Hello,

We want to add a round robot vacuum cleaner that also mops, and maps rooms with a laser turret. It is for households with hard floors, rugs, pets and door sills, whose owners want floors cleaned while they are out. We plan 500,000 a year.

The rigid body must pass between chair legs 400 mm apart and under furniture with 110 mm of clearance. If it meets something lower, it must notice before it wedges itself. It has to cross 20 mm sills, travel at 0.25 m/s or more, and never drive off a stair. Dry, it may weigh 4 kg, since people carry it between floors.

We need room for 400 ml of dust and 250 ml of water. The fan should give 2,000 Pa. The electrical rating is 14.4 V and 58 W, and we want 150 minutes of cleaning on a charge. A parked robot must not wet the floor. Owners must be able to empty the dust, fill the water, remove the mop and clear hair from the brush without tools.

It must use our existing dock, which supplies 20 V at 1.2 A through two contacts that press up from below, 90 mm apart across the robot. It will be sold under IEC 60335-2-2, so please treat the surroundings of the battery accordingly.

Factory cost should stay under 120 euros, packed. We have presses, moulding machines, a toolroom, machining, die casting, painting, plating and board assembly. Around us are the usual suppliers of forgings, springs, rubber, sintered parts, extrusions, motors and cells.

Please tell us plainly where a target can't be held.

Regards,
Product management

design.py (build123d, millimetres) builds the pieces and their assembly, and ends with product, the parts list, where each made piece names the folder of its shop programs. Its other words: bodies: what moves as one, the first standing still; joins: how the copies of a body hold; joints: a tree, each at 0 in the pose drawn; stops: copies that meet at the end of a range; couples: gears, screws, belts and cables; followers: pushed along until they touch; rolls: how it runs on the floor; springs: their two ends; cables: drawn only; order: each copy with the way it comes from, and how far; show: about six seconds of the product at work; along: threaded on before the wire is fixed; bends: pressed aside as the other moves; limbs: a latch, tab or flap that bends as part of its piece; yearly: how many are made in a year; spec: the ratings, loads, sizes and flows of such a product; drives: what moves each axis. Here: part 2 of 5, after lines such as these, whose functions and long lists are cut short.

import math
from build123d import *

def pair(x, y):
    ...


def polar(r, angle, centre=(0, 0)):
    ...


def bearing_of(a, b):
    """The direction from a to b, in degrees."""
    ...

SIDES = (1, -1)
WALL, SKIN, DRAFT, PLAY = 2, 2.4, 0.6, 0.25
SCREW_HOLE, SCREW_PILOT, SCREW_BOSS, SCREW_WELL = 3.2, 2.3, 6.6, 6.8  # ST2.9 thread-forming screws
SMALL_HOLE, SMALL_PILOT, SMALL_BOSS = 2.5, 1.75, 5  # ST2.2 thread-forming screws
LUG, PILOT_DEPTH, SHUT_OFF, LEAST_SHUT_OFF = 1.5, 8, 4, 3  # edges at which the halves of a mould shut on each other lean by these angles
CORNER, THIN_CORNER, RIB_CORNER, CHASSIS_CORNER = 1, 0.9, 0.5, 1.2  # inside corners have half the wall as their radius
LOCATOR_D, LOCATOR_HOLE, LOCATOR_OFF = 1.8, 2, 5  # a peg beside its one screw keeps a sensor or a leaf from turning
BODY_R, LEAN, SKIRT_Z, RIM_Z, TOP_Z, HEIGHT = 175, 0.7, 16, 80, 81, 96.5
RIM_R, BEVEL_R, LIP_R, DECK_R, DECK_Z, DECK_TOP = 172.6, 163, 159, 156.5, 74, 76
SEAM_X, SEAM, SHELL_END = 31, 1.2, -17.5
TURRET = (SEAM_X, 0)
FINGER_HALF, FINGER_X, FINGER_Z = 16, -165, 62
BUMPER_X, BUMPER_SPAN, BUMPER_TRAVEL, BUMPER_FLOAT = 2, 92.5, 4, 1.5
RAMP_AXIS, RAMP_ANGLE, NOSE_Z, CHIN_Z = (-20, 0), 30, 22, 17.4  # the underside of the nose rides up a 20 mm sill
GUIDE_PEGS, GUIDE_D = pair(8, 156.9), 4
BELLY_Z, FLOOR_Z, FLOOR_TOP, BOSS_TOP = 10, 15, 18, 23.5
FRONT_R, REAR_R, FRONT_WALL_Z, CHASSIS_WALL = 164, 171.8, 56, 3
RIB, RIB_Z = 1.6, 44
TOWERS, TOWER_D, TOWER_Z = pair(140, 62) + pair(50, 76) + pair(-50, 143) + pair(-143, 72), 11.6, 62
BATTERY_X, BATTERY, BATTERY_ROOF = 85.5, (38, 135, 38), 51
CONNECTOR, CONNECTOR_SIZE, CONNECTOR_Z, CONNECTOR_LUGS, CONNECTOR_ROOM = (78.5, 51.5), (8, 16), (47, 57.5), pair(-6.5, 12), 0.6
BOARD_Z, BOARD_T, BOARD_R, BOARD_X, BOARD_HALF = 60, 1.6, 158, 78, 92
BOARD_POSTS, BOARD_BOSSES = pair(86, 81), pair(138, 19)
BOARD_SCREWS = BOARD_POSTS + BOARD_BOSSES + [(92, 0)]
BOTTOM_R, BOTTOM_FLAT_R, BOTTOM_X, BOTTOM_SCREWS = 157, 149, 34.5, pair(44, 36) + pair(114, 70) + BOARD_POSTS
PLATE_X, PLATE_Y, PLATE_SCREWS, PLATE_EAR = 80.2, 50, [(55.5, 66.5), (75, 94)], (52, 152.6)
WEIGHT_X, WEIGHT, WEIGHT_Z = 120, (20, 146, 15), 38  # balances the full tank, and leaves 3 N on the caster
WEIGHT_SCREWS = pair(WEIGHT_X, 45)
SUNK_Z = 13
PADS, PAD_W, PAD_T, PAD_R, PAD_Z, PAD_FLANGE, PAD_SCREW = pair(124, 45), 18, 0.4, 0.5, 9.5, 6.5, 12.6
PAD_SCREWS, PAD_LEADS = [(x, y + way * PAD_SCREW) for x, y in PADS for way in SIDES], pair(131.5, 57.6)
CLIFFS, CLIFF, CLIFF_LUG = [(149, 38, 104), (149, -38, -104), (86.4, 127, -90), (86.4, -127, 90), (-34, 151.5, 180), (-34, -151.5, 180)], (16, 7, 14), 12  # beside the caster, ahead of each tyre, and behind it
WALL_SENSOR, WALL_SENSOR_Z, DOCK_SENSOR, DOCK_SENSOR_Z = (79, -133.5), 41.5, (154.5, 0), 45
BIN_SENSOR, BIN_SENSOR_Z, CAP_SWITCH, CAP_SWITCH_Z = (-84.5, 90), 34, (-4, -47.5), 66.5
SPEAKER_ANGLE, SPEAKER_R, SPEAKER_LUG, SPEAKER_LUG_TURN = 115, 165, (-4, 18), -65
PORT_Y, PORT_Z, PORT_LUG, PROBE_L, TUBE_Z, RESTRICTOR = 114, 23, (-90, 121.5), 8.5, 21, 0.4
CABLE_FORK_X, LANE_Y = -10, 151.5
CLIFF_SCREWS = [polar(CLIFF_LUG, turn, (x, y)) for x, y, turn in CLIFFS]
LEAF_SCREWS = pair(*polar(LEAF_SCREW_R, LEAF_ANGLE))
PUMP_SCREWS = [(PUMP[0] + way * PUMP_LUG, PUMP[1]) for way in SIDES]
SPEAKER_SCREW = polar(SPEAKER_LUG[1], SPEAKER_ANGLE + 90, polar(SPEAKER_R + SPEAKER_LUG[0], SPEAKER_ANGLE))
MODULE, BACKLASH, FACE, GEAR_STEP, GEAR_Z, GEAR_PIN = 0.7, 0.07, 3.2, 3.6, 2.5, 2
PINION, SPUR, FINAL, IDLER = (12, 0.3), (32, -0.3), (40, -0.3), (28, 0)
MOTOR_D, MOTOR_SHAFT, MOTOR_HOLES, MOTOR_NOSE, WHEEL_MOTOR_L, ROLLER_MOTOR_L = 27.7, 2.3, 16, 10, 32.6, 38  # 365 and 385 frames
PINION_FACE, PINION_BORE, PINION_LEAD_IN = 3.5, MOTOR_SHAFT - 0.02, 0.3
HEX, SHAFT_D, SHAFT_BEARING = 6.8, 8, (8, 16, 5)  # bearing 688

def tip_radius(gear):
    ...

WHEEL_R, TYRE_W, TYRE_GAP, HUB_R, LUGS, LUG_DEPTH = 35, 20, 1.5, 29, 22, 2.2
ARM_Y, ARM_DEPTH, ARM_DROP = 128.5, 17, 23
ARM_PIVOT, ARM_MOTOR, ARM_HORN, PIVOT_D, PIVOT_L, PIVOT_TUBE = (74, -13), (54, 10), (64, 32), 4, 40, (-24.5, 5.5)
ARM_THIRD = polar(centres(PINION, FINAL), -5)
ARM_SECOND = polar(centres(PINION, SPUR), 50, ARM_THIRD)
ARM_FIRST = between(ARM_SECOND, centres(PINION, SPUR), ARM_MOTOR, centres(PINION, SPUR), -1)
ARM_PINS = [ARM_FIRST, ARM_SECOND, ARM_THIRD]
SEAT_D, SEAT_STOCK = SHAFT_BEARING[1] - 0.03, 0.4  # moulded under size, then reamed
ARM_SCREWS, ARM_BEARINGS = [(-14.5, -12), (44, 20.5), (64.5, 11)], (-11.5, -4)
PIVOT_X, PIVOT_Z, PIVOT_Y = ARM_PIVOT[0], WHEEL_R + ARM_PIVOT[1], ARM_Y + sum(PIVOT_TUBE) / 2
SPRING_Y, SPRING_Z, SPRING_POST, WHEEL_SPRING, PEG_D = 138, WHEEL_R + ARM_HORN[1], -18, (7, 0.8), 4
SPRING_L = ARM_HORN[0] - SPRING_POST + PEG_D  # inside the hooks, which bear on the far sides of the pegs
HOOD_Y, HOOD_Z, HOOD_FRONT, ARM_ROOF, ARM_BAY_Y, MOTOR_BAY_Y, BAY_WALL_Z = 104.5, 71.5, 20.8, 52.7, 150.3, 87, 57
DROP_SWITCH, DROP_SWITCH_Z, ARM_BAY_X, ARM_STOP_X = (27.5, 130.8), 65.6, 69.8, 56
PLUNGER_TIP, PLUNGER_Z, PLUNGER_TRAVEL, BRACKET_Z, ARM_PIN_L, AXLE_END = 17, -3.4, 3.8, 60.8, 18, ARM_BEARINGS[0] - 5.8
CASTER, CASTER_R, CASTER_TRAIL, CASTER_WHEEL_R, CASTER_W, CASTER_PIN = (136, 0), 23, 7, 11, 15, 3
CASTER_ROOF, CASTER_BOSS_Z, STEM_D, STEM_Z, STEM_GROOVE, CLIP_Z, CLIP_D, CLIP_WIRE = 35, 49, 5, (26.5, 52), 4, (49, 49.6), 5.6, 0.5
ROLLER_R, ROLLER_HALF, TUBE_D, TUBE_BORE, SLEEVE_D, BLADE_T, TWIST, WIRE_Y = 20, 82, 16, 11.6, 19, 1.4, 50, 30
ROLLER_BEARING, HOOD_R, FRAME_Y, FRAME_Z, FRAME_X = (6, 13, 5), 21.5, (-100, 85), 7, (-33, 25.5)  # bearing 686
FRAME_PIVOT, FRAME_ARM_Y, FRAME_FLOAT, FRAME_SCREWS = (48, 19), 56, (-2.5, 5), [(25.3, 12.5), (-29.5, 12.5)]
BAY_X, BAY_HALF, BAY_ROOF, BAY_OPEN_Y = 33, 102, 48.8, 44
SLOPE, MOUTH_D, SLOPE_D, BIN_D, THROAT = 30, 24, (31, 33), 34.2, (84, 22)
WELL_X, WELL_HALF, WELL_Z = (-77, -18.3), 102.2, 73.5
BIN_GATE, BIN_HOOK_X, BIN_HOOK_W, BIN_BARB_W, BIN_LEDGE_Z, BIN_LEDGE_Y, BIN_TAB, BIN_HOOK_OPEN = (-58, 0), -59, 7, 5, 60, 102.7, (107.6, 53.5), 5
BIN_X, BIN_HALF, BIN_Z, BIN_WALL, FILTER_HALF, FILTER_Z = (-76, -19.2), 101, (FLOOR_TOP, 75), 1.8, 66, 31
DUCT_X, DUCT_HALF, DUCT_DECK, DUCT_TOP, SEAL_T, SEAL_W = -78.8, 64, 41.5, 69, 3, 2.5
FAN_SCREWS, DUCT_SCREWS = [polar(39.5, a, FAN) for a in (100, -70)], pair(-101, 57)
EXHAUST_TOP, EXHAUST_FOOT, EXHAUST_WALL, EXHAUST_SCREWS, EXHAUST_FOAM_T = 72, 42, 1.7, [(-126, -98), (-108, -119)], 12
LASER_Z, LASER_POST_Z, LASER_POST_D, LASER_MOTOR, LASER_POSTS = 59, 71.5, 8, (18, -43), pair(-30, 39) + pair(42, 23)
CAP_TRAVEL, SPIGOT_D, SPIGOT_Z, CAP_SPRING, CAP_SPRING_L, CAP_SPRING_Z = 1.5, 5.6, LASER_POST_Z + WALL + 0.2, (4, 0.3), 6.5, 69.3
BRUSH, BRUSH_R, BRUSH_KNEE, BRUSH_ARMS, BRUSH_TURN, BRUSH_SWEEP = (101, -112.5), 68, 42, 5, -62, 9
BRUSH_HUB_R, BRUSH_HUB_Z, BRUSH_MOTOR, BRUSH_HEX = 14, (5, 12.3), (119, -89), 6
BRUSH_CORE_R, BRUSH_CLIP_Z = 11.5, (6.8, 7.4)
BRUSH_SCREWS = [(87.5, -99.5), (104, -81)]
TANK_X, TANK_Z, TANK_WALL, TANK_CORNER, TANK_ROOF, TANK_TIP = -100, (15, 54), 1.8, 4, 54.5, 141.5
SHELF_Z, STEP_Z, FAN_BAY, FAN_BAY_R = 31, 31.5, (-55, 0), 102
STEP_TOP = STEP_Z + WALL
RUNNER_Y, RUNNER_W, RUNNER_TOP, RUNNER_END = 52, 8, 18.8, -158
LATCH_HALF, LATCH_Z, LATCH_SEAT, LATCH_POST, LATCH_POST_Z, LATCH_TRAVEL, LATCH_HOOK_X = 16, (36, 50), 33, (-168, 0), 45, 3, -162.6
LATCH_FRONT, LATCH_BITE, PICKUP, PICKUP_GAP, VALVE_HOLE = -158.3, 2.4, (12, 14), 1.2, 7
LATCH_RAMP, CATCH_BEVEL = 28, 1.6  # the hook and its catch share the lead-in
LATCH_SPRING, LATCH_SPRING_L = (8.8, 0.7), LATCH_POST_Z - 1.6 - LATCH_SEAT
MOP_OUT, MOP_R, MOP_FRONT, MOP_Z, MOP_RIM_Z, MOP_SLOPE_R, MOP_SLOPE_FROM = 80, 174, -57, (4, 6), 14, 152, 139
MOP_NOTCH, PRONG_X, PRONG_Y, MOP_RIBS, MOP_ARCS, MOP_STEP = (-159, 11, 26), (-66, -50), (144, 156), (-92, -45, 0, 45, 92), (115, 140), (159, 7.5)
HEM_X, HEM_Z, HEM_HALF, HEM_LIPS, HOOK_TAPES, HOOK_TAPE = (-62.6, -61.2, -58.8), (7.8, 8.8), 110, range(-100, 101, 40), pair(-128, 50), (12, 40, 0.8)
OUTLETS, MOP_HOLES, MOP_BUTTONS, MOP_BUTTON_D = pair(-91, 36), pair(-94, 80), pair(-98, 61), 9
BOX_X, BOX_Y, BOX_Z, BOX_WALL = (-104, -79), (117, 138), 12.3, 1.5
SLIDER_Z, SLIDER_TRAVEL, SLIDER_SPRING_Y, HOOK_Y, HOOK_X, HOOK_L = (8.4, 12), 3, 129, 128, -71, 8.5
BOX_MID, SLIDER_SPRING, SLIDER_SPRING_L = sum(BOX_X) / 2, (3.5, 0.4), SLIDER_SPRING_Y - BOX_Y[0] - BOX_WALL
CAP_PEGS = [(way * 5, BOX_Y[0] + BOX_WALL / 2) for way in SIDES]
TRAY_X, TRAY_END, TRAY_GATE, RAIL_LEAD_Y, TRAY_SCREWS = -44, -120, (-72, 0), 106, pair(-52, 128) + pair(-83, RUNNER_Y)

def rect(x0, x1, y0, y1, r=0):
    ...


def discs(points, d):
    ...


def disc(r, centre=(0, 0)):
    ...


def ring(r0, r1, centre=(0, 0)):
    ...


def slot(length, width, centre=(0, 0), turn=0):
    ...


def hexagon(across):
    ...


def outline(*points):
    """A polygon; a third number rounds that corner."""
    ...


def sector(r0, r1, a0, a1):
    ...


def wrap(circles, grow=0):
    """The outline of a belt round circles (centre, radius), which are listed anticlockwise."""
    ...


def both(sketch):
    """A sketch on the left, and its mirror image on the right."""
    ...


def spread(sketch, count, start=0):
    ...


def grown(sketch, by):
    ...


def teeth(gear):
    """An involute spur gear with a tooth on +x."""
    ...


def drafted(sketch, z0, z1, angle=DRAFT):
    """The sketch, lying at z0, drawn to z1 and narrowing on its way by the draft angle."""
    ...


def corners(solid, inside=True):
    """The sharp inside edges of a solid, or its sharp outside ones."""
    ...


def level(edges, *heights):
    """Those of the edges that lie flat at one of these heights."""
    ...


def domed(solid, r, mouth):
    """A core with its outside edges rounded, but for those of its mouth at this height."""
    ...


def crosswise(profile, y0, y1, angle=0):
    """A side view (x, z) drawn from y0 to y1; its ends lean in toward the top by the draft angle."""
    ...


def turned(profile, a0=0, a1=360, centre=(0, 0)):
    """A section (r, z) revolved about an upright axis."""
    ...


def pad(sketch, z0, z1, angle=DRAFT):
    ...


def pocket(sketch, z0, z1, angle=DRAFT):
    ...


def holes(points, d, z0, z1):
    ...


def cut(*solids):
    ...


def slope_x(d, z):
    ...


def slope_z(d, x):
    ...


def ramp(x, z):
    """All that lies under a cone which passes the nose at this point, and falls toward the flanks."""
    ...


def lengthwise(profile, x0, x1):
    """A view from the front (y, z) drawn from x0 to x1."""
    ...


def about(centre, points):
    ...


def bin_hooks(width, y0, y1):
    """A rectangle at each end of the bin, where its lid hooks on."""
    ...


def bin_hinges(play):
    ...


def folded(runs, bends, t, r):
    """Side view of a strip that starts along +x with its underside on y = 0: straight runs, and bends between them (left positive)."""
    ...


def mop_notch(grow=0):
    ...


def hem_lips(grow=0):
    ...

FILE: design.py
def make_mop_plate():
    low, top = MOP_Z
    plan = disc(MOP_R) & rect(-200, MOP_FRONT, -PRONG_Y[1] + 1, PRONG_Y[1] - 1)
    box = rect(*BOX_X, *BOX_Y)
    with BuildPart() as p:
        pad(plan, low, top, 0)
        add(turned(outline((MOP_SLOPE_R, top), (MOP_SLOPE_R, low), (MOP_R, low), (MOP_R, top), (MOP_R - 0.3, MOP_RIM_Z, 1), (MOP_R - 3, MOP_RIM_Z), MOP_STEP), MOP_SLOPE_FROM, 360 - MOP_SLOPE_FROM))
        hollow = outline((MOP_SLOPE_R + 0.5, low), (MOP_R - 1.8, low), (MOP_R - 2, MOP_RIM_Z - 1.6, CORNER), (MOP_STEP[0] + 0.6, MOP_STEP[1] - 1.9))
        cut(turned(hollow, MOP_SLOPE_FROM + 0.7, 359.3 - MOP_SLOPE_FROM) - drafted(mop_notch(1.8), 0, MOP_RIM_Z, -DRAFT))
        pocket(mop_notch(), MOP_RIM_Z + 1, 0)
        pad(both(sector(MOP_R - 1.9, MOP_R - 0.1, 126.5, MOP_SLOPE_FROM + 0.3) + sector(MOP_R - 1.9, MOP_R - 0.1, 116.8, 118.2)), top, BOX_Z)
        pad(both(rect(-80, PRONG_X[0] + 1, PRONG_Y[1] - 3.2, PRONG_Y[1] - 1.4) & disc(MOP_R - 0.3)), top, BOX_Z - 0.5)
        pad(both(rect(*PRONG_X, *PRONG_Y, 1)), low, FLOOR_Z - 0.3)
        pocket(both(rect(PRONG_X[0] + 1.8, PRONG_X[1] - 1.8, PRONG_Y[0] + 1.8, PRONG_Y[1] - 1.8)), FLOOR_Z, top)
        gates = rect(BOX_MID - 6.8, BOX_MID + 6.8, BOX_Y[1] - 3, BOX_Y[1] + 1) + rect(BOX_X[1] - 3, BOX_X[1] + 1, HOOK_Y - 3.8 - SLIDER_TRAVEL, HOOK_Y + 0.4)
        pad(both((box - grown(box, -BOX_WALL) - gates) & disc(MOP_R - 0.5)), top, BOX_Z, 0.5)
        pad(both(rect(BOX_MID + 6.8, BOX_MID + 6.8 + BOX_WALL, BOX_Y[1] - 0.5, MOP_R) & disc(MOP_R - 0.5)), top, BOX_Z, 0.5)  # guides the key out to the rim, so that the latch doesn't cock
        for x in (BOX_MID - 6, BOX_MID, BOX_MID + 6):  # the latch rides on these
            pad(both(rect(x - 0.6, x + 0.6, BOX_Y[0] + 1, BOX_Y[1] - 1)), top, SLIDER_Z[0] - 0.1, 0)
        pad(both(discs(about((BOX_MID, 0), CAP_PEGS), 1.2)), BOX_Z, BOX_Z + 1.2, 0)
        ribs = (ring(MOP_ARCS[0] - 0.6, MOP_ARCS[0] + 0.6) & rect(-200, 0, MOP_RIBS[0], MOP_RIBS[-1])) + (ring(MOP_ARCS[1] - 0.6, MOP_ARCS[1] + 0.6) & rect(-200, 0, -110, 110))
        for y in MOP_RIBS:
            ribs += rect(-math.sqrt(MOP_ARCS[1]**2 - y * y), HEM_X[0] + 0.5, y - 0.6, y + 0.6)
        pad(ribs, top, top + 0.4, 0)
        pad(rect(MOP_FRONT - 1.4, MOP_FRONT, -PRONG_Y[0] - 1, PRONG_Y[0] + 1), top, top + 1.1, 5)
        pad(rect(*HEM_X[:2], -HEM_HALF, HEM_HALF), top, HEM_Z[1], 0)  # the cloth's corded hem slides in between this wall, its lips and the bead
        pad(hem_lips(), *HEM_Z, 0)
        pocket(hem_lips(0.1), low, top, 0)
        pad(discs(MOP_BUTTONS, 17) - discs(MOP_BUTTONS, 13.5) + discs(OUTLETS, 10) + discs(MOP_HOLES, 8), top, top + 0.8, 5)
        holes(OUTLETS + MOP_BUTTONS, 6, low, top + 1)
        holes(MOP_BUTTONS, 7.6, low, low + 1)
        holes(MOP_HOLES, 4, low, top + 1)
    return p.part


def make_latch_cap():
    """Shuts a mop latch in; its inner lip hangs the plate on the rail."""
    half = (BOX_X[1] - BOX_X[0]) / 2
    with BuildPart() as p:
        pad(outline((-half, BOX_Y[0] - 1), (3 - half, BOX_Y[0] - 4), (half - 3, BOX_Y[0] - 4), (half, BOX_Y[0] - 1), (half, BOX_Y[1], 1), (-half, BOX_Y[1], 1)), BOX_Z, MOP_RIM_Z, 0)
        pocket(rect(-6, 6, BOX_Y[0] + 7, BOX_Y[1] - 3.5, 1), BOX_Z, MOP_RIM_Z, 0)
        holes(CAP_PEGS, 1.35, BOX_Z, MOP_RIM_Z)
        for way in SIDES:  # the lip's ends are bevelled to ride up on the rail
            cut(crosswise(outline((way * (half - 5.5), BOX_Z), (way * half, BOX_Z), (way * half, BOX_Z + 0.65), (way * (half - 3), BOX_Z + 0.65)), BOX_Y[0] - 5, BOX_Y[0] - 0.1))
    return p.part


def mop_latch(side):
    x0, x1, y0, y1 = BOX_X[0] + BOX_WALL + 0.3, BOX_X[1] - BOX_WALL - 0.3, BOX_Y[0] + BOX_WALL + SLIDER_TRAVEL, BOX_Y[1] - BOX_WALL
    key = disc(MOP_R + 1) & rect(BOX_MID - 6.5, BOX_MID + 6.5, y1 - 1, MOP_R)
    hook = outline((x1 - 1, HOOK_Y - 3.4), (HOOK_X + HOOK_L, HOOK_Y - 3.4), (HOOK_X + HOOK_L, HOOK_Y - 0.4), (HOOK_X + 0.6, HOOK_Y + 2.4), (HOOK_X, HOOK_Y + 2.4), (HOOK_X, HOOK_Y), (x1 - 1, HOOK_Y))
    with BuildPart() as p:
        pad(rect(x0, x1, y0, y1, 0.8) + key + hook - rect(BOX_MID - 2, BOX_MID + 2, y0 - 1, SLIDER_SPRING_Y), *SLIDER_Z)
        pad((key - disc(MOP_R - 1.5)) & rect(BOX_MID - 6, BOX_MID + 6, y1, MOP_R) & disc(MOP_R + 0.8), SLIDER_Z[1], MOP_RIM_Z, 0)
        if side < 0:
            mirror(about=Plane.XZ, mode=Mode.REPLACE)
    return p.part


def make_left_mop_latch():
    return mop_latch(1)


def make_right_mop_latch():
    return mop_latch(-1)


def make_mop_button():
    """A rubber dome that presses the plate down on the cloth. A bead holds it under the plate."""
    low, top, r = *MOP_Z, MOP_BUTTON_D / 2
    with BuildPart() as p:
        add(turned(outline((1.6, low), (3, low), (3.5, low + 0.7), (3.5, low + 1), (3, low + 1), (3, top), (r + 0.8, top), (r + 0.8, top + 0.8), (r, top + 0.8),
                           (r - 0.2, BELLY_Z + 0.5, 1.6), (0, BELLY_Z + 0.5), (0, top + 2), (1.5, top + 2))))
    return p.part


def brush_cone():
    low, top = BRUSH_HUB_Z
    return turned(outline((0, low), (7, low), (BRUSH_HUB_R, top - 3.5), (BRUSH_HUB_R, top), (0, top)))


def brush_core():
    """The hub's plan, with a notch at each arm that keys the rubber to it."""
    return disc(BRUSH_CORE_R) - spread(rect(BRUSH_CORE_R - 1.6, BRUSH_HUB_R, -1.5, 1.5), BRUSH_ARMS, -BRUSH_SWEEP)


def make_brush_hub():
    low, top = BRUSH_HUB_Z
    with BuildPart() as p:
        add(brush_cone() & drafted(brush_core(), low, top))
        pocket(ring(5.4, BRUSH_CORE_R - 3.2), top, low + 2.6)
        pocket(hexagon(BRUSH_HEX + 0.15), top, low + 3.6)
        holes([(0, 0)], STEM_D + 1.8, low, low + 2)
        holes([(0, 0)], STEM_D + 0.2, low, top)
        for mouth, way in ((low + 2, 1), (low + 3.6, -1)):  # these cones squeeze the grip ring as the hub is pulled off and pushed on
            pocket(disc(STEM_D / 2 + 0.5), mouth, mouth + way * 0.6, 40)
    return p.part


def make_side_brush():
    knee, near = polar(BRUSH_KNEE, -BRUSH_SWEEP), polar(BRUSH_HUB_R - 3, -BRUSH_SWEEP)
    arm = outline((near[0], near[1] - 1.8), (knee[0], knee[1] - 1.3), (BRUSH_R, -1.9), (BRUSH_R, -0.5), (BRUSH_R - 7, -1.1), (BRUSH_R - 0.3, 0.6), (BRUSH_R - 0.6, 1.9), (knee[0], knee[1] + 1.3), (near[0], near[1] + 1.8))
    with BuildPart() as p:
        add(brush_cone())
        add(drafted(spread(arm, BRUSH_ARMS), 0, BRUSH_HUB_Z[1], 0) & turned(outline(*brush_line(-1), *brush_line(1)[::-1])))
        pocket(brush_core(), *BRUSH_HUB_Z)
    return p.part


def brush_line(off):
    """An arm's way down to the floor, as (r, z), this far above its middle."""
    return [(BRUSH_HUB_R - 4, BRUSH_HUB_Z[1] - 2.4 + off), (BRUSH_HUB_R + 1, BRUSH_HUB_Z[1] - 2.4 + off), (BRUSH_KNEE, 2.6 + off), (BRUSH_R + 1, 1 + off)]


# Chassis and underside


def behind_slope(d):
    """All that lies ahead of and under the slope at this distance from the roller."""
    return crosswise(outline((slope_x(d, 0), 0), (100, 0), (100, 100), (slope_x(d, 100), 100)), -200, 200)


def chassis_pockets():
    """Rooms that are open below, as (plan, height of the ceiling, radius of the inside corners)."""
    behind = rect(-200, TANK_X + 0.9, -180, 180)
    return [
        (both(rect(-WHEEL_R - 3, HOOD_FRONT + 3, HOOD_Y, ARM_Y + 1.3)), HOOD_Z, CHASSIS_CORNER),
        (both(rect(-21, 2, ARM_Y, ARM_BAY_Y)), ARM_ROOF, CHASSIS_CORNER),
        (both(rect(PIVOT_X - 8, PIVOT_X + 5.5, ARM_Y + PIVOT_TUBE[0] - 0.4, ARM_Y + PIVOT_TUBE[1] + 0.4)), PIVOT_Z + 6, 0),
        (both(rect(PIVOT_X - 2.15, PIVOT_X + 2.15, PIVOT_Y - PIVOT_L / 2 - 0.3, PIVOT_Y + PIVOT_L / 2 + 0.3)), PIVOT_Z + PIVOT_D / 2, 0),
        (both(rect(BAY_X - 3, FRAME_PIVOT[0] + 5, FRAME_ARM_Y - 2, FRAME_ARM_Y + 2)), FRAME_PIVOT[1] + 7, 0),
        (both(rect(FRAME_PIVOT[0] - 2.15, FRAME_PIVOT[0] + 2.15, FRAME_ARM_Y, FRAME_ARM_Y + 8)), FRAME_PIVOT[1] + PIVOT_D / 2 + 0.1, 0),
        (rect(BATTERY_X - BATTERY[0] / 2 - 0.6, BATTERY_X + BATTERY[0] / 2 + 0.6, -BATTERY[1] / 2 - 0.7, BATTERY[1] / 2 + 0.7), BATTERY_ROOF, CHASSIS_CORNER),
        (behind + rect(TANK_X, DUCT_X - WALL, -72, 72), STEP_Z, CHASSIS_CORNER),
        (behind - disc(FAN_BAY_R - 0.7, FAN_BAY), TANK_ROOF, CHASSIS_CORNER),
        (disc(CASTER_R + 1.5, CASTER), CASTER_ROOF, CHASSIS_CORNER),
        (discs(TOWERS, TOWER_D - 2 * WALL), TOWER_Z - WALL, RIB_CORNER),
    ]


def chassis_room(plan, ceiling, r):
    room = drafted(plan, FLOOR_Z, ceiling)
    return domed(room, r, FLOOR_Z) if r else room


def finger_room(wall=0):
    """Lets a finger in over the tank's latch."""
    return drafted(rect(-200, FINGER_X + wall, -FINGER_HALF - 0.5 - wall, FINGER_HALF + 0.5 + wall), TANK_ROOF, FINGER_Z + min(wall, WALL), SHUT_OFF)


def catch_bevel():
    """Starts the tank's latch on its way down."""
    x, run = FINGER_X + CATCH_BEVEL, CATCH_BEVEL + 1
    side = outline((x - run, TANK_ROOF - 1), (x, TANK_ROOF - 1), (x, TANK_ROOF), (x - run, TANK_ROOF + run * math.tan(math.radians(LATCH_RAMP))))
    return crosswise(side, -6, 6, SHUT_OFF)


def arm_bay():
    return both(outline((-2, ARM_Y - 1), (20, ARM_Y - 1), (20, HOOD_Y), (BAY_X - 2, HOOD_Y), (BAY_X - 2, MOTOR_BAY_Y, CHASSIS_CORNER), (ARM_BAY_X, MOTOR_BAY_Y, CHASSIS_CORNER), (ARM_BAY_X, ARM_BAY_Y, 3), (-2, ARM_BAY_Y)))


def chassis_openings():
    """Openings that are cut from below. Those that pass through a wall have leaning edges."""
    return [
        drafted(arm_bay(), FLOOR_Z, BAY_WALL_Z),
        drafted(both(rect(-1, BAY_X, ARM_Y - 2, ARM_Y + 7)), BAY_WALL_Z, BRACKET_Z, 2 * SHUT_OFF),
        drafted(rect(-14, BAY_X, BAY_OPEN_Y, BAY_HALF), FLOOR_Z, BAY_ROOF + WALL + CHASSIS_CORNER),
        drafted(rect(LATCH_HOOK_X - 0.65, LATCH_HOOK_X + 5.2, -6, 6), FLOOR_Z, TANK_ROOF + LATCH_BITE + 0.6),
        catch_bevel(),
        drafted(rect(TANK_X - 3, TANK_X + 5.5, PORT_Y - 6.5, PORT_Y + 6.5), FLOOR_Z, PORT_Z + 10, SHUT_OFF),
        drafted(rect(OUTLETS[0][0] - 4, OUTLETS[0][0] + 4, 68, 77), FLOOR_Z, TUBE_Z + 4, SHUT_OFF),
    ]


def chassis_ends():
    """Taken off from above, with leaning faces: the front of each wheel's hood, the wall beside the roller's gearbox, and the ends of the wall ahead of the tank."""
    return [drafted(both(rect(HOOD_FRONT, BAY_X, HOOD_Y - 6, ARM_BAY_Y)), BAY_WALL_Z, DECK_Z, -SHUT_OFF),
            drafted(rect(BAY_X - 6, BAY_X, MOTOR_BAY_Y - 5, BAY_HALF - 1), BAY_ROOF + WALL, BAY_WALL_Z, -SHUT_OFF),
            drafted(both(rect(-220, TANK_X + 6, TANK_TIP - 1.5, 200)), FLOOR_TOP, DECK_Z, -SHUT_OFF)]


def roller_bay(grow=0):
    room = drafted(rect(-50, BAY_X + grow, -BAY_HALF - grow, BAY_HALF + grow), FLOOR_Z, BAY_ROOF + grow) & behind_slope(SLOPE_D[0] + grow)
    return room if grow else domed(room, CHASSIS_CORNER, FLOOR_Z)


def well_ring():
    well = rect(*WELL_X, -WELL_HALF, WELL_HALF)
    return grown(well, CHASSIS_WALL - 0.4) - well


def throat_plan(d0, d1, length, width):
    """Seen from above, the hole that lets a duct of this section pass between two slopes."""
    along, lean = math.cos(math.radians(SLOPE)), width / 2 * math.sin(math.radians(SLOPE))
    return rect(-d1 * along - lean, -d0 * along + lean, -length / 2, length / 2, 2)


def cliff_windows(play):
    with BuildSketch() as s:
        for x, y, turn in CLIFFS:
            with Locations((x, y)):
                Rectangle(CLIFF[0] + 2 * play, CLIFF[1] + 2 * play, rotation=turn)
    return s.sketch


def chassis_ribs():
    """Ribs that tie the bays, the screw towers and the front wall together."""
    along = lambda x0, x1, y: rect(x0, x1, y - RIB / 2, y + RIB / 2)
    across = lambda x, y0, y1: rect(x - RIB / 2, x + RIB / 2, y0, y1)
    front, rear = (BATTERY_X + way * (BATTERY[0] / 2 + 1.6) for way in SIDES)
    (nose_x, nose_y), (post_x, post_y), (flank_x, flank_y) = TOWERS[0], BOARD_POSTS[0], TOWERS[4]
    mirrored = [along(BAY_X + 1, rear, y) for y in (9, 27, 45)] + [along(front, 139, 45), along(front, nose_x - 4.5, nose_y + 1.5), across(post_x, BATTERY[1] / 2 + 1.5, post_y - 2),
                                                                    along(flank_x + 4.5, -22, flank_y)]
    return [both(rib) for rib in mirrored] + [along(ARM_BAY_X + 1, 134.5, 91), across(post_x + 12, BATTERY[1] / 2 + 1.5, 129.5)]


def chassis_floor():
    return drafted(disc(FRONT_R) + (disc(REAR_R) & rect(-200, SHELL_END - 2.5, -200, 200)), FLOOR_Z, FLOOR_TOP)


def rooted(solids, r, longer=0):
    """The floor with these walls or posts on it, rounded along those edges of their feet that are longer than this."""
    with BuildPart() as p:
        add([chassis_floor(), *solids])
        fillet(level(corners(p.part), FLOOR_TOP).filter_by(lambda e: e.length > longer), r)
    return p.part


def rim_walls():
    """Along the edge of the floor. The tall ones carry the bumper."""
    front = lambda *span: sector(FRONT_R - CHASSIS_WALL, FRONT_R, *span)
    low = both(front(5, 28)) + front(32, 53) + both(sector(REAR_R - CHASSIS_WALL, REAR_R, 97.5, 108))
    return [drafted(low, FLOOR_Z, FRONT_WALL_Z), drafted(both(front(6, 11) + front(79, 97)), FLOOR_Z, DECK_Z - 0.1)]


def switch_brackets():
    x, y = DROP_SWITCH
    return both(disc(SMALL_BOSS / 2, DROP_SWITCH) + rect(19, x, y - 1.2, y + 1.4))


def guide_windows():
    """Each peg of the bumper rests in a vee. A push from the side runs it down the vee's flank, which draws the bumper back."""
    x, y, r = GUIDE_PEGS[0][0] + BUMPER_X, GUIDE_PEGS[0][1], GUIDE_D / 2
    apex, half, back = x + r * math.sqrt(2), r + BUMPER_FLOAT, x - r - BUMPER_TRAVEL - 0.6
    return both(outline((back, y - half), (apex - half, y - half), (apex, y, 1), (apex - half, y + half), (back, y + half)))


def locators():
    """For each part that hangs on one screw: that screw, the way from it to its peg, and the heights of the rib under the peg."""
    return [*((at, bearing_of(at, (0, 0)), FLOOR_TOP, BOSS_TOP) for at in LEAF_SCREWS), (SPEAKER_SCREW, SPEAKER_ANGLE + SPEAKER_LUG_TURN, FLOOR_TOP, BOSS_TOP),
            (PORT_LUG, 90, FLOOR_TOP, BOSS_TOP), (WALL_SENSOR, 90, PIVOT_Z + 7, WALL_SENSOR_Z), (DOCK_SENSOR, 180, CASTER_ROOF + 1, DOCK_SENSOR_Z),
            (BIN_SENSOR, 90, FLOOR_TOP, BIN_SENSOR_Z), (CAP_SWITCH, 180, BAY_ROOF + 1, CAP_SWITCH_Z), *((at, 180, BRACKET_Z + 1, DROP_SWITCH_Z) for at in pair(*DROP_SWITCH))]


def connector_plan(play=0):
    (x, y), (length, width) = CONNECTOR, CONNECTOR_SIZE
    return rect(x - length / 2 - play, x + length / 2 + play, y - width / 2 - play, y + width / 2 + play)

def make_chassis():
    roof = lambda z: z + WALL
    laser = about(TURRET, LASER_POSTS)
    with BuildPart() as p:
        add(chassis_floor())
        *bays, caster_well, towers = chassis_pockets()
        add([drafted(grown(plan, CHASSIS_WALL), FLOOR_Z, roof(z)) for plan, z, _ in bays])
        pad(grown(arm_bay(), CHASSIS_WALL), FLOOR_Z, BAY_WALL_Z)
        add([roller_bay(WALL), finger_room(CHASSIS_WALL)])
        pad(well_ring(), FLOOR_Z, WELL_Z)
        add(drafted(rect(WELL_X[1] - 3, WELL_X[1] + 2, -WELL_HALF - 1, WELL_HALF + 1), BAY_ROOF, WELL_Z - 15, 0) & behind_slope(SLOPE_D[1]))
        add(drafted(disc(REAR_R), FLOOR_Z, DECK_Z), mode=Mode.INTERSECT)
        fillet(level(corners(p.part), FLOOR_TOP, STEP_TOP, roof(BAY_ROOF)), CHASSIS_CORNER)
        add(rooted(rim_walls(), CHASSIS_CORNER, CHASSIS_WALL))
        add(rooted([drafted(grown(plan, WALL), FLOOR_Z, roof(z)) for plan, z, _ in (caster_well, towers)], CORNER))
        add(rooted([drafted(rib, FLOOR_Z, RIB_Z, 0.5) for rib in chassis_ribs()], RIB / 2))
        cut(roller_bay(), finger_room(), *[chassis_room(*room) for room in chassis_pockets()], *chassis_openings(), *chassis_ends())
        pocket(throat_plan(*SLOPE_D, THROAT[0] + 0.6, THROAT[1] + 0.6), FLOOR_TOP, WELL_Z, 0)
        pocket(rect(DUCT_X - 0.7, DUCT_X + 8, -DUCT_HALF - 5, DUCT_HALF + 5), WELL_Z, FILTER_Z - 3, 0.5)
        pocket(rect(DUCT_X - 3, DUCT_X + 8, -DUCT_HALF - 5, DUCT_HALF + 5), WELL_Z, STEP_TOP, 0.5)
        pocket(rect(WEIGHT_X - WEIGHT[0] / 2 - 0.4, WEIGHT_X + WEIGHT[0] / 2 + 0.4, -WEIGHT[1] / 2, WEIGHT[1] / 2), RIB_Z, WEIGHT_Z)
        cut(ramp(FRONT_R, CHIN_Z))

        plate_screws = [q for at in PLATE_SCREWS for q in pair(*at)]
        bosses = [(BOTTOM_SCREWS[:-2] + TRAY_SCREWS[:2] + plate_screws, FLOOR_Z, BOSS_TOP), (laser[:2], BAY_ROOF, LASER_Z), (laser[2:], BATTERY_ROOF, LASER_Z), (BOARD_BOSSES, CASTER_ROOF, BOARD_Z),
                  (BOARD_SCREWS[-1:], BATTERY_ROOF, BOARD_Z), (FAN_SCREWS + DUCT_SCREWS, STEP_Z, DUCT_DECK)]
        small = [(CLIFF_SCREWS + LEAF_SCREWS + PAD_SCREWS + BRUSH_SCREWS + PUMP_SCREWS + [SPEAKER_SCREW, PORT_LUG], FLOOR_Z, BOSS_TOP),
                 (about(CONNECTOR, CONNECTOR_LUGS), BATTERY_ROOF, CONNECTOR_Z[1]), ([DOCK_SENSOR], CASTER_ROOF, DOCK_SENSOR_Z), (EXHAUST_SCREWS, TANK_ROOF + 0.6, EXHAUST_TOP - EXHAUST_WALL),
                 ([WALL_SENSOR], PIVOT_Z + 6, WALL_SENSOR_Z), ([BIN_SENSOR], FLOOR_Z, BIN_SENSOR_Z), ([CAP_SWITCH], BAY_ROOF, CAP_SWITCH_Z)]
        add([drafted(discs(at, d), z0 + 1, z1) for group, d in ((bosses, SCREW_BOSS), (small, SMALL_BOSS)) for at, z0, z1 in group]
            + [drafted(discs(BOARD_POSTS, SCREW_BOSS + 0.4), FLOOR_TOP, BOARD_Z), drafted(discs(WEIGHT_SCREWS, SCREW_BOSS), FLOOR_TOP, WEIGHT_Z),
               drafted(discs(pair(*PLATE_EAR), SMALL_BOSS), FLOOR_TOP, BOSS_TOP + 1.5),
               drafted(discs(TRAY_SCREWS[2:], SCREW_BOSS), STEP_Z, FLOOR_Z), drafted(disc(4.8, CASTER), roof(CASTER_ROOF), CASTER_BOSS_Z)])
        pad(discs(pair(SPRING_POST, SPRING_Y), PEG_D + 0.25), roof(ARM_ROOF), WELL_Z)  # the wheel springs hook over these
        pad(both(rect(SPRING_POST - 1, SPRING_POST + 1, ARM_Y + 2, SPRING_Y)), roof(ARM_ROOF), SPRING_Z - WHEEL_SPRING[1])
        pad(both(rect(SPRING_POST, SPRING_POST + 12, SPRING_Y - 1, SPRING_Y + 1)), roof(ARM_ROOF), SPRING_Z - 5.5)
        pad(switch_brackets(), BRACKET_Z, DROP_SWITCH_Z)
        add([drafted(slot(LOCATOR_OFF + 2.3, 2.3, polar(LOCATOR_OFF / 2, way, at), way), z0, z1, 0.5) for at, way, z0, z1 in locators()]
            + [drafted(disc(LOCATOR_D / 2, polar(LOCATOR_OFF, way, at)), z1, z1 + LUG, 0) for at, way, _, z1 in locators()])
        pad(discs(OUTLETS, 3), STEP_Z, TUBE_Z + 2.2)  # keep the water fittings in their seats
        across = lambda y0, y1, half: both(rect(CABLE_FORK_X - half, CABLE_FORK_X + half, LANE_Y + y0, LANE_Y + y1))
        pad(across(0, 4.5, 3), FLOOR_TOP, roof(ARM_ROOF))  # a fork and a post keep the harness off each wheel arm
        pad(across(1.8, 3.9, 2.5) + across(-3.9, -1.8, 2.5), roof(ARM_ROOF), WELL_Z)
        pad(both(rect(ARM_BAY_X + 0.6, ARM_BAY_X + 2.4, LANE_Y - 10.5, LANE_Y - 4.7)), BAY_WALL_Z, WELL_Z)
        pilots = [(at, d, z0, z1) for group, d in ((bosses, SCREW_PILOT), (small, SMALL_PILOT)) for at, z0, z1 in group]
        pilots += [(BOARD_POSTS, SCREW_PILOT, FLOOR_Z, 37), (BOARD_POSTS, SCREW_PILOT, 39, BOARD_Z), (pair(*PLATE_EAR), SMALL_PILOT, FLOOR_Z, BOSS_TOP),
                   (WEIGHT_SCREWS, SCREW_HOLE, FLOOR_Z, WEIGHT_Z - 11), (WEIGHT_SCREWS, SCREW_PILOT, WEIGHT_Z - 9, WEIGHT_Z),
                   (TRAY_SCREWS[2:], SCREW_PILOT, FLOOR_Z, STEP_Z), (TOWERS, SCREW_HOLE, TOWER_Z - WALL, TOWER_Z), ([CASTER], STEM_D + 0.2, CASTER_ROOF, CASTER_BOSS_Z),
                   (pair(*DROP_SWITCH), SMALL_PILOT, BRACKET_Z, DROP_SWITCH_Z), (PAD_LEADS, 4, FLOOR_Z, FLOOR_TOP), ([BRUSH], 11.4, FLOOR_Z, FLOOR_TOP)]
        cut(*[drafted(discs(at, d), z0, z1, 0) for at, d, z0, z1 in pilots])
        pocket(connector_plan(0.3), BATTERY_ROOF, roof(BATTERY_ROOF), 0)
        for mouth, way in ((CASTER_ROOF, 1), (CASTER_BOSS_Z, -1)):  # these cones squeeze the caster's grip ring on its way in and out
            pocket(disc(STEM_D / 2 + 0.7, CASTER), mouth, mouth + way * 0.9, 40)
        pocket(bin_hooks(2 * BIN_HOOK_W + 3, BIN_HALF, WELL_HALF + 4), WELL_Z, BIN_TAB[1] - 1.5)
        pocket(bin_hinges(1.5), WELL_Z, WELL_Z - 8)
        pocket(disc(4, BIN_GATE), FLOOR_TOP, FLOOR_TOP - 0.5, 20)  # clears the bin's gate mark
        pocket(cliff_windows(0.2) + guide_windows(), FLOOR_Z, FLOOR_TOP + CHASSIS_CORNER, 0)
    return p.part


def sunk_screws(points):
    """Cups in an underside cover that hide the screws' heads."""
    pad(discs(points, SCREW_WELL + 3.4), BELLY_Z + 1.7, FLOOR_Z)
    pocket(discs(points, SCREW_WELL), BELLY_Z, SUNK_Z)
    holes(points, SCREW_HOLE, SUNK_Z, FLOOR_Z)


def belly():
    """The bottom cover and the wheel plates as one dish, whose rim is a ramp."""
    top = BELLY_Z + WALL
    section = outline((0, BELLY_Z), (BOTTOM_FLAT_R, BELLY_Z), (BOTTOM_R, FLOOR_Z - 0.6), (BOTTOM_R, FLOOR_Z), (BOTTOM_R - 3, FLOOR_Z), (BOTTOM_FLAT_R - 0.5, top), (0, top))
    return turned(section, -90, 90)


def wheel_plate_plan():
    door_x, door_y, heel = BATTERY_X - BATTERY[0] / 2 - 2, BATTERY[1] / 2 + 2, ARM_STOP_X - 5
    return outline((BOTTOM_X, PLATE_Y), (door_x, PLATE_Y), (door_x, door_y), (PLATE_X, door_y), (PLATE_X, BODY_R), (heel, BODY_R), (heel, HOOD_Y - 1, 3), (BOTTOM_X, HOOD_Y - 1))


def make_bottom_cover():
    """The battery's door. The wheel plates stay on when it is taken off."""
    top = BELLY_Z + WALL
    with BuildPart() as p:
        add(belly())
        away = rect(-10, BOTTOM_X, -200, 200) + both(grown(wheel_plate_plan(), 0.3) + rect(0, ARM_STOP_X, HOOD_Y - 5, 200)) + disc(CASTER_R + 1.5, CASTER) + disc(BRUSH_HUB_R + 5, BRUSH)
        away += both(rect(PADS[0][0] - PAD_W / 2 - 0.3, PADS[0][0] + PAD_W / 2 + 0.3, PADS[0][1] - PAD_W / 2 - 0.3, PADS[0][1] + PAD_W / 2 + 0.3))
        away += both(slot(16, SCREW_WELL, polar(4.6, bearing_of((0, 0), TOWERS[0]), TOWERS[0]), bearing_of((0, 0), TOWERS[0])))  # reach the shell's screws
        pocket(away + cliff_windows(1.5) + both(rect(0, CLIFFS[2][0], CLIFFS[2][1] - CLIFF[0] / 2 - 1.5, 200)), BELLY_Z, FLOOR_Z, 0)
        sunk_screws(BOTTOM_SCREWS)
        pad(both(rect(58, 60, 3, PLATE_Y - 3) + rect(BATTERY_X + 21, BATTERY_X + 23, 3, 64)), top, FLOOR_Z)
    return p.part


def wheel_plate(side):
    """Holds the pivots of a wheel arm and of the roller frame in their saddles, and is the lower stop of both."""
    top, (ear_x, ear_y) = BELLY_Z + WALL, PLATE_EAR
    frame_dip = (FRAME_PIVOT[0] - BOTTOM_X - 1) * math.tan(math.radians(FRAME_FLOAT[0]))
    beam = lambda y0, y1: rect(ARM_STOP_X - 1, ARM_STOP_X + 1, y0, y1)
    with BuildPart() as p:
        add(belly() & drafted(wheel_plate_plan(), BELLY_Z, FLOOR_Z, 0))
        pad(wrap([((ARM_STOP_X, ear_y - 7), 3.4), (PLATE_EAR, 2.7)]), SUNK_Z, FLOOR_Z, 0)
        foot, screw = (ARM_STOP_X, ARM_Y), PLATE_SCREWS[1]
        brace = slot(math.dist(foot, screw), WALL, tuple((a + b) / 2 for a, b in zip(foot, screw)), bearing_of(foot, screw))
        pad(beam(PLATE_SCREWS[0][1], MOTOR_BAY_Y + 2) + brace + rect(ARM_STOP_X, PLATE_X - 1.5, ARM_Y - 1, ARM_Y + 1), top - 0.2, FLOOR_Z)
        add(drafted(beam(MOTOR_BAY_Y + 1, ARM_BAY_Y - 3), top - 0.2, PIVOT_Z - 4.5) - turned(outline((BOTTOM_FLAT_R - 1, 0), (BOTTOM_R, 0), (BOTTOM_R, FLOOR_Z), (BOTTOM_FLAT_R - 1, top - 1)), 0, 90))
        sunk_screws(PLATE_SCREWS)
        for y in (PIVOT_Y - PIVOT_L / 2 + 2, PIVOT_Y + PIVOT_L / 2 - 2.4):
            pad(rect(PIVOT_X - 1.7, PIVOT_X + 1.7, y - 1.2, y + 1.2), BELLY_Z + (4.4 if y > PIVOT_Y else 1), PIVOT_Z - PIVOT_D / 2)
        pad(rect(FRAME_PIVOT[0] - 1.7, FRAME_PIVOT[0] + 1.7, FRAME_ARM_Y + 3.5, FRAME_ARM_Y + 6), top, FRAME_PIVOT[1] - PIVOT_D / 2 - 0.1)
        pad(rect(BOTTOM_X + 1, BOTTOM_X + 3, FRAME_ARM_Y - 1.5, FRAME_ARM_Y + 1.5), top, FLOOR_Z + frame_dip)
        holes([PLATE_EAR], SMALL_HOLE, SUNK_Z, FLOOR_Z)
        holes([TOWERS[2]], SCREW_WELL, BELLY_Z, top)  # reaches the shell's screw
        if side < 0:
            mirror(about=Plane.XZ, mode=Mode.REPLACE)
    return p.part


def make_left_wheel_plate():
    return wheel_plate(1)


def make_right_wheel_plate():
    return wheel_plate(-1)


def make_counterweight():
    with BuildPart() as p:
        pad(rect(-WEIGHT[0] / 2, WEIGHT[0] / 2, -WEIGHT[1] / 2, WEIGHT[1] / 2), 0, WEIGHT[2], 0)
        holes([(0, y) for _, y in WEIGHT_SCREWS], SCREW_HOLE, 0, WEIGHT[2])
    return p.part


def runner_floor(lift):
    """A runner's underside, as (x, z), which rises over the mop plate's rim."""
    return [(TRAY_X, BELLY_Z + lift), (TRAY_END, BELLY_Z + lift), (RUNNER_END, MOP_RIM_Z + 0.2 + lift)]


def make_mop_tray():
    """Covers the water tubes; carries the tank on its runners, and the mop plate on its rails and catches."""
    top, stop, rail, end = BELLY_Z + WALL, BOX_X[1] + 0.1, BOX_Y[0] - 0.3, HOOK_X + HOOK_L + 1.5
    lead = [(TRAY_END, RAIL_LEAD_Y), (BOX_X[0] + 1, rail)]
    half = outline((TRAY_X, 0), (TRAY_X, BOX_Y[1], 3), (stop, BOX_Y[1]), (stop, HOOK_Y + 3.5), (HOOK_X - 4, HOOK_Y + 0.3), (HOOK_X - 0.15, HOOK_Y + 0.3), (HOOK_X - 0.15, HOOK_Y + 3.2),
                   (end, HOOK_Y + 3.2), (end, HOOK_Y - 6.8), (stop, HOOK_Y - 6.8), (stop, rail), *lead[::-1], (TRAY_END, 0))
    rim = rect(TANK_X + 3, TRAY_X - 3, -110, 110, 3)
    along = lambda x0, x1, w: both(rect(x0, x1, RUNNER_Y - w / 2, RUNNER_Y + w / 2))
    nose, front, screw = RUNNER_END + 8, TRAY_SCREWS[2][0] - 4.5, TRAY_SCREWS[2][0]
    runners = along(nose, front, RUNNER_W) + both(outline(*((x, RUNNER_Y + way * w) for x, way, w in ((nose, -1, RUNNER_W / 2), (nose, 1, RUNNER_W / 2), (RUNNER_END, 1, 2), (RUNNER_END, -1, 2)))))
    with BuildPart() as p:
        pad(both(half), BELLY_Z, top, 0)
        bevel = Pos(*lead[0]) * Rot(0, 0, bearing_of(*lead)) * lengthwise(outline((0.5, top - 1.6), (0.5, top), (-3.5, top)), -5, 30)
        cut(bevel, bevel.mirror(Plane.XZ))  # the rails' ends are slanted and bevelled, to gather the mop plate from below and from the side
        cut(crosswise(outline((TRAY_X - 2.4, BELLY_Z), (TRAY_X, BELLY_Z), (TRAY_X, top - 0.6)), -BODY_R, BODY_R))
        pad(rim - grown(rim, -1.6), top, FLOOR_Z, 1)
        fillet(level(corners(p.part), top), THIN_CORNER)
        side = outline(*runner_floor(0), (RUNNER_END, RUNNER_TOP - 2.5), (nose, RUNNER_TOP), (TRAY_X, RUNNER_TOP))
        add(drafted(runners, BELLY_Z, RUNNER_TOP) & crosswise(side, -BODY_R, BODY_R))
        pad(along(front - 1, TRAY_X - 3.5, RUNNER_W), top, FLOOR_Z)
        channel = along(nose + 1, screw - 5, RUNNER_W - 3.2) + along(screw + 5, TRAY_X - 4.6, RUNNER_W - 3.2)
        cut(drafted(channel, RUNNER_TOP, top) & crosswise(outline(*runner_floor(WALL), (RUNNER_END, RUNNER_TOP), (TRAY_X, RUNNER_TOP)), -BODY_R, BODY_R))
        sunk_screws(TRAY_SCREWS)
        pad(discs(OUTLETS, 7), top, TUBE_Z - 3.5)
        pad(discs(OUTLETS + [TRAY_GATE], 6), BELLY_Z, BELLY_Z - 0.8, 20)
        pad(slot(2 * OUTLETS[0][1] - 12, 1.2, (OUTLETS[0][0], 0), 90), BELLY_Z, BELLY_Z - 0.4, 10)
        holes(OUTLETS, 2.96, SUNK_Z, TUBE_Z)
        holes(OUTLETS, 1.6, BELLY_Z - 1, SUNK_Z)
    return p.part


def pad_runs():
    turn = PAD_R + PAD_T / 2
    leg = FLOOR_Z - PAD_Z - PAD_T - 2 * turn
    return (PAD_FLANGE, leg, PAD_W - 2 * (PAD_R + PAD_T), leg, PAD_FLANGE), (-90, 90, 90, -90)


def make_charging_pad():
    half = PAD_FLANGE + PAD_W / 2 + PAD_R
    with BuildPart() as p:
        add(crosswise(Pos(-half, 0) * folded(*pad_runs(), PAD_T, PAD_R), -PAD_W / 2, PAD_W / 2))
        holes([(way * PAD_SCREW, 0) for way in SIDES], SMALL_HOLE, 0, PAD_T)
    return p.part


def board_outline():
    return (disc(BOARD_R) & rect(BOARD_X, 200, -BOARD_HALF, BOARD_HALF, 3)) - discs(TOWERS[:2], TOWER_D + 4)


def make_main_board():
    with BuildPart() as p:
        pad(board_outline(), 0, BOARD_T, 0)
        holes(BOARD_SCREWS, SCREW_HOLE, 0, BOARD_T)
    return p.part


# Wheel modules


def arm_plan(grow=0):
    spur = tip_radius(SPUR) + 0.8
    return wrap([((0, 0), tip_radius(FINAL) + 0.8), (ARM_THIRD, spur), (ARM_FIRST, spur), (ARM_MOTOR, 12.8), (ARM_SECOND, spur)], grow)


def arm_face():
    """What case and cover share: the gear room's wall, a screw lug and the horn for the spring."""
    return arm_plan(2.2) + disc(3, ARM_SCREWS[0]) + wrap([((ARM_MOTOR[0] + 3, ARM_MOTOR[1] + 6), 8), (ARM_HORN, 4.5)])


def motor_holes(at, toward):
    """A motor's two screws, square to the gear that it drives."""
    return [polar(MOTOR_HOLES / 2, bearing_of(at, toward) + 90 * way, at) for way in SIDES]


def arm_case(side, seat=SEAT_D):
    heel = polar(4.5, 270 - ARM_DROP, ARM_PIVOT)
    web = outline(heel, (ARM_PIVOT[0], ARM_PIVOT[1] + 4.4), (ARM_PIVOT[0] - 5.5, ARM_PIVOT[1] + 5), (ARM_MOTOR[0] + 12, ARM_MOTOR[1] - 5), polar(28, 180 - ARM_DROP, heel))
    with BuildPart() as p:
        pad(arm_face() + web, 0, 4)
        pad(arm_plan(2.2) + disc(3, ARM_SCREWS[0]), 0, ARM_DEPTH)
        pocket(arm_plan(), WALL, ARM_DEPTH, -DRAFT)
        fillet(level(corners(p.part), WALL), CORNER)
        pad(disc(PEG_D / 2 + 0.05, ARM_HORN), 4, ARM_DEPTH)
        pad(disc(HUB_R - 2.7), 0, -TYRE_GAP, 0)  # fills the gap up to the hub's mouth and keeps hair out
        pad(disc(SHAFT_BEARING[1] / 2 + 2.2), 0, ARM_BEARINGS[0])
        fillet(level(corners(p.part), -TYRE_GAP), CORNER)
        pad(discs(ARM_PINS[:2], 3), 0, -0.8, 5)  # floors of the gear pins' seats
        for end in PIVOT_TUBE:
            pad(disc(4.6, ARM_PIVOT), 0, end)
        for end in PIVOT_TUBE:
            pocket(disc(PIVOT_D / 2 + 0.04, ARM_PIVOT), sum(PIVOT_TUBE) / 2, end, -0.55)
        pad(discs(ARM_SCREWS[1:], SMALL_BOSS + 0.4), WALL, ARM_DEPTH)
        for k, at in enumerate(ARM_PINS):
            pad(discs([at], 4.8), WALL, GEAR_Z + k * GEAR_STEP - 0.2)
        holes([(0, 0)], SHAFT_BEARING[1] - 1.5, ARM_BEARINGS[0], WALL)
        holes([(0, 0)], seat, ARM_BEARINGS[0], ARM_BEARINGS[0] + SHAFT_BEARING[2])
        holes([(0, 0)], seat, ARM_BEARINGS[1], WALL)
        holes(ARM_PINS, GEAR_PIN - 0.02, 0, ARM_DEPTH)
        holes([ARM_MOTOR], MOTOR_NOSE + 0.5, 0, WALL)
        holes(motor_holes(ARM_MOTOR, ARM_FIRST), 2.7, 0, WALL)
        holes(ARM_SCREWS, SMALL_PILOT, ARM_DEPTH - PILOT_DEPTH, ARM_DEPTH)
        pocket(discs(ARM_SCREWS, SMALL_HOLE), -TYRE_GAP, ARM_DEPTH - PILOT_DEPTH - 1.5, 1)
        mouths = [e for e in p.edges().filter_by(GeomType.CIRCLE) if e.is_closed and abs(2 * e.radius - seat) < 0.01 and not ARM_BEARINGS[0] + 1 < e.arc_center.Z < 0]
        chamfer(mouths, 0.3 + (SEAT_D - seat) / 2)
        if side > 0:
            mirror(about=Plane.XZ, mode=Mode.REPLACE)
    return p.part


def arm_cover(side):
    top = ARM_DEPTH + WALL
    with BuildPart() as p:
        pad(arm_face(), ARM_DEPTH, top, 0)
        for k, at in enumerate(ARM_PINS[:2]):
            pad(discs([at], 4.8), ARM_DEPTH, GEAR_Z + (k + 2) * GEAR_STEP)
        pad(ring(9, 10.4), top, top + 0.6, 20)
        holes(ARM_PINS, GEAR_PIN + 0.1, 0, ARM_PIN_L + 0.15)
        holes(ARM_SCREWS, SMALL_HOLE, ARM_DEPTH, top)
        if side > 0:
            mirror(about=Plane.XZ, mode=Mode.REPLACE)
    return p.part


def make_left_arm_case():
    return arm_case(1)


def make_right_arm_case():
    return arm_case(-1)


def make_left_arm_cover():
    return arm_cover(1)


def make_right_arm_cover():
    return arm_cover(-1)


def make_pinion():
    with BuildPart() as p:
        extrude(teeth(PINION), PINION_FACE)
        holes([(0, 0)], PINION_BORE, 0, PINION_FACE)
        chamfer(p.edges().filter_by(lambda e: e.is_closed).sort_by(Axis.Z)[0], PINION_LEAD_IN)
    return p.part


def make_cluster_gear():
    with BuildPart() as p:
        extrude(teeth(SPUR), FACE)
        extrude(teeth(PINION), FACE + GEAR_STEP + 0.2)
        holes([(0, 0)], GEAR_PIN + 0.2, 0, 2 * GEAR_STEP)
    return p.part


def make_output_cluster_gear():
    """Its pinion bears 50 N on a sill, so it is moulded in glass-filled nylon, like the axle gear."""
    return make_cluster_gear()


def make_axle_gear():
    low, seat = GEAR_Z + 3 * GEAR_STEP, ARM_BEARINGS[1] + SHAFT_BEARING[2]
    with BuildPart() as p:
        pad(teeth(FINAL), low, low + FACE, 0)
        pad(disc(SHAFT_D / 2 + 0.9), low, seat)
        pad(disc(SHAFT_D / 2 - 0.01), seat, ARM_BEARINGS[0], 0)
        pad(hexagon(HEX), ARM_BEARINGS[0], AXLE_END)
        chamfer(p.edges().group_by(Axis.Z)[0], 0.4)
        pocket(disc(2.6), low + FACE, seat + 2)
        pocket(disc(1.8), seat + 2, -6)
        holes([(0, 0)], SCREW_PILOT, -TYRE_W, -7.5)
    return p.part


def make_wheel_hub():
    """The screw clamps it on the axle's end, which leaves the bearings 0.2 of float."""
    inner, outer = -TYRE_GAP - TYRE_W, -TYRE_GAP
    with BuildPart() as p:
        pad(disc(HUB_R), inner, outer, -DRAFT)
        pocket(disc(HUB_R - WALL), outer, inner + WALL)
        pad(spread(rect(5, HUB_R - 1, -0.7, 0.7), 6), inner + WALL, ARM_BEARINGS[0] - 1)
        pad(disc(6), inner + WALL, ARM_BEARINGS[0] - 0.7)
        fillet(corners(p.part).filter_by(lambda e: (e @ 0.5).Z < ARM_BEARINGS[0] - 2), THIN_CORNER)
        pad(disc(SHAFT_D / 2 + 0.9), ARM_BEARINGS[0] - 0.7, ARM_BEARINGS[0] - 0.2, 0)
        pocket(hexagon(HEX + 0.14), ARM_BEARINGS[0], AXLE_END)
        pocket(disc(SCREW_WELL / 2), inner, inner + 2.5)
        holes([(0, 0)], SCREW_HOLE, inner, AXLE_END)
    return p.part


def make_tyre():
    inner, outer = -TYRE_GAP - TYRE_W, -TYRE_GAP
    middle = (inner + outer) / 2
    lug = sector(WHEEL_R - LUG_DEPTH - 1, WHEEL_R, -100 / LUGS, 100 / LUGS)
    with BuildPart() as p:
        pad(disc(WHEEL_R - LUG_DEPTH), inner, outer, 0)
        pad(spread(lug, LUGS, 90), middle, inner, 0)
        pad(spread(lug, LUGS, 90 + 180 / LUGS), middle, outer, 0)
        pocket(disc(HUB_R), inner, outer, -DRAFT)
    return p.part


def coil(outer, wire, length):
    with BuildPart() as p:
        extrude(ring(outer / 2 - wire, outer / 2), length)
    return p.part


def make_wheel_spring():
    return coil(*WHEEL_SPRING, SPRING_L)


def make_mop_latch_spring():
    return coil(*SLIDER_SPRING, SLIDER_SPRING_L)


def make_cap_spring():
    return coil(*CAP_SPRING, CAP_SPRING_L)


def make_tank_latch_spring():
    return coil(*LATCH_SPRING, LATCH_SPRING_L)


# Caster


def caster_room(grow=0):
    return rect(-CASTER_TRAIL - CASTER_WHEEL_R - 1 - grow, CASTER_WHEEL_R - CASTER_TRAIL + 1 + grow, -CASTER_W / 2 - 0.5 - grow, CASTER_W / 2 + 0.5 + grow, 2 + grow)


def make_caster_fork():
    """Its skirt is a ramp that takes a sill over from the chassis floor, and lifts the roller on to it."""
    low, flat, knee, top, roof = 4.5, 9.5, FLOOR_Z + 2, 25, 2 * CASTER_WHEEL_R + 1.2
    with BuildPart() as p:
        add(turned(outline((0, low), (flat, low), (CASTER_R - 0.2, knee, 4), (CASTER_R, top), (0, top))))
        cut(turned(outline((0, low + 1.8), (flat - 0.6, low + 1.8), (CASTER_R - 2, knee + 0.9, 3), (CASTER_R - 1.8, top), (0, top))))
        add(drafted(caster_room(1.8) + rect(-CASTER_R, -CASTER_TRAIL, -CASTER_W / 2 - 1, CASTER_W / 2 + 1), low, roof + 1.8) & turned(outline((0, low), (flat, low), (CASTER_R - 0.6, knee + 0.6), (CASTER_R - 0.4, top), (0, top))))
        pad(disc(4.6), roof + 1, CASTER_ROOF - 1)
        pocket(caster_room(), low, roof)
        holes([(0, 0)], STEM_D - 0.06, STEM_Z[0], CASTER_ROOF)
        cut(crosswise(disc(CASTER_PIN / 2 - 0.02, (-CASTER_TRAIL, CASTER_WHEEL_R)), -CASTER_R, CASTER_R))
    return p.part


def make_caster_roller():
    half, r = CASTER_W / 2, CASTER_WHEEL_R
    with BuildPart() as p:
        with BuildSketch(Plane.XZ):
            with BuildLine():
                ThreePointArc((r - 1.4, -half), (r, 0), (r - 1.4, half))
                Polyline((r - 1.4, half), (r - 3.2, half), (r - 3.4, 1), (3.6, 1), (3.4, half), (CASTER_PIN / 2 + 0.1, half), (CASTER_PIN / 2 + 0.1, -half), (3.4, -half), (3.6, -1), (r - 3.4, -1),
                         (r - 3.2, -half), (r - 1.4, -half))
            make_face()
        revolve(axis=Axis.Z)
    return p.part


def stem_profile():
    r, (low, top) = STEM_D / 2, STEM_Z
    return [(0, low), (r - 0.4, low), (r, low + 0.4), (r, CASTER_ROOF - 1), (4, CASTER_ROOF - 1), (4, CASTER_ROOF), (r, CASTER_ROOF), (r, top - 0.4), (r - 0.4, top), (0, top)]


def make_caster_stem():
    with BuildPart() as p:
        add(turned(outline(*stem_profile())))
        pocket(ring(STEM_GROOVE / 2, STEM_D), *CLIP_Z, 0)  # the grip ring shrinks into this, so that the caster pulls out by hand
    return p.part


# Roller module


def hood_section(grow=0, corner=0):
    r, d = HOOD_R + grow, MOUTH_D - WALL + grow
    rear, top = -25.4 - grow, ROLLER_R + r
    with BuildSketch() as s:
        with BuildLine():
            Polyline((r, ROLLER_R), (r + 0.2, FRAME_Z), (rear - 0.2, FRAME_Z), (rear, slope_z(d, rear)), (slope_x(d, top), top), (0, top))
            RadiusArc((0, top), (r, ROLLER_R), r)
        make_face()
        if corner:
            fillet(s.vertices().filter_by(lambda v: v.X < -1 and v.Y > FRAME_Z), corner)
    return s.sketch


def hood_room():
    return domed(crosswise(hood_section(0, 2 * CORNER), FRAME_Y[0] + WALL, FRAME_Y[1] - WALL, DRAFT), CORNER, FRAME_Z)


def air_window(span, half, d0, d1):
    """An opening cut square through a wall that lies between two slopes, so that its edges are blunt."""
    return on_slope() * drafted(rect(*span, -half, half, 2), d0 - 1, d1 + 1, 0)


def shaft_notch():
    top = ROLLER_R + 5
    foot = 5 + top * math.tan(math.radians(SHUT_OFF))
    return crosswise(outline((-foot, 0), (foot, 0), (5, top, 3), (-5, top, 3)), ROLLER_HALF - 2, 200)
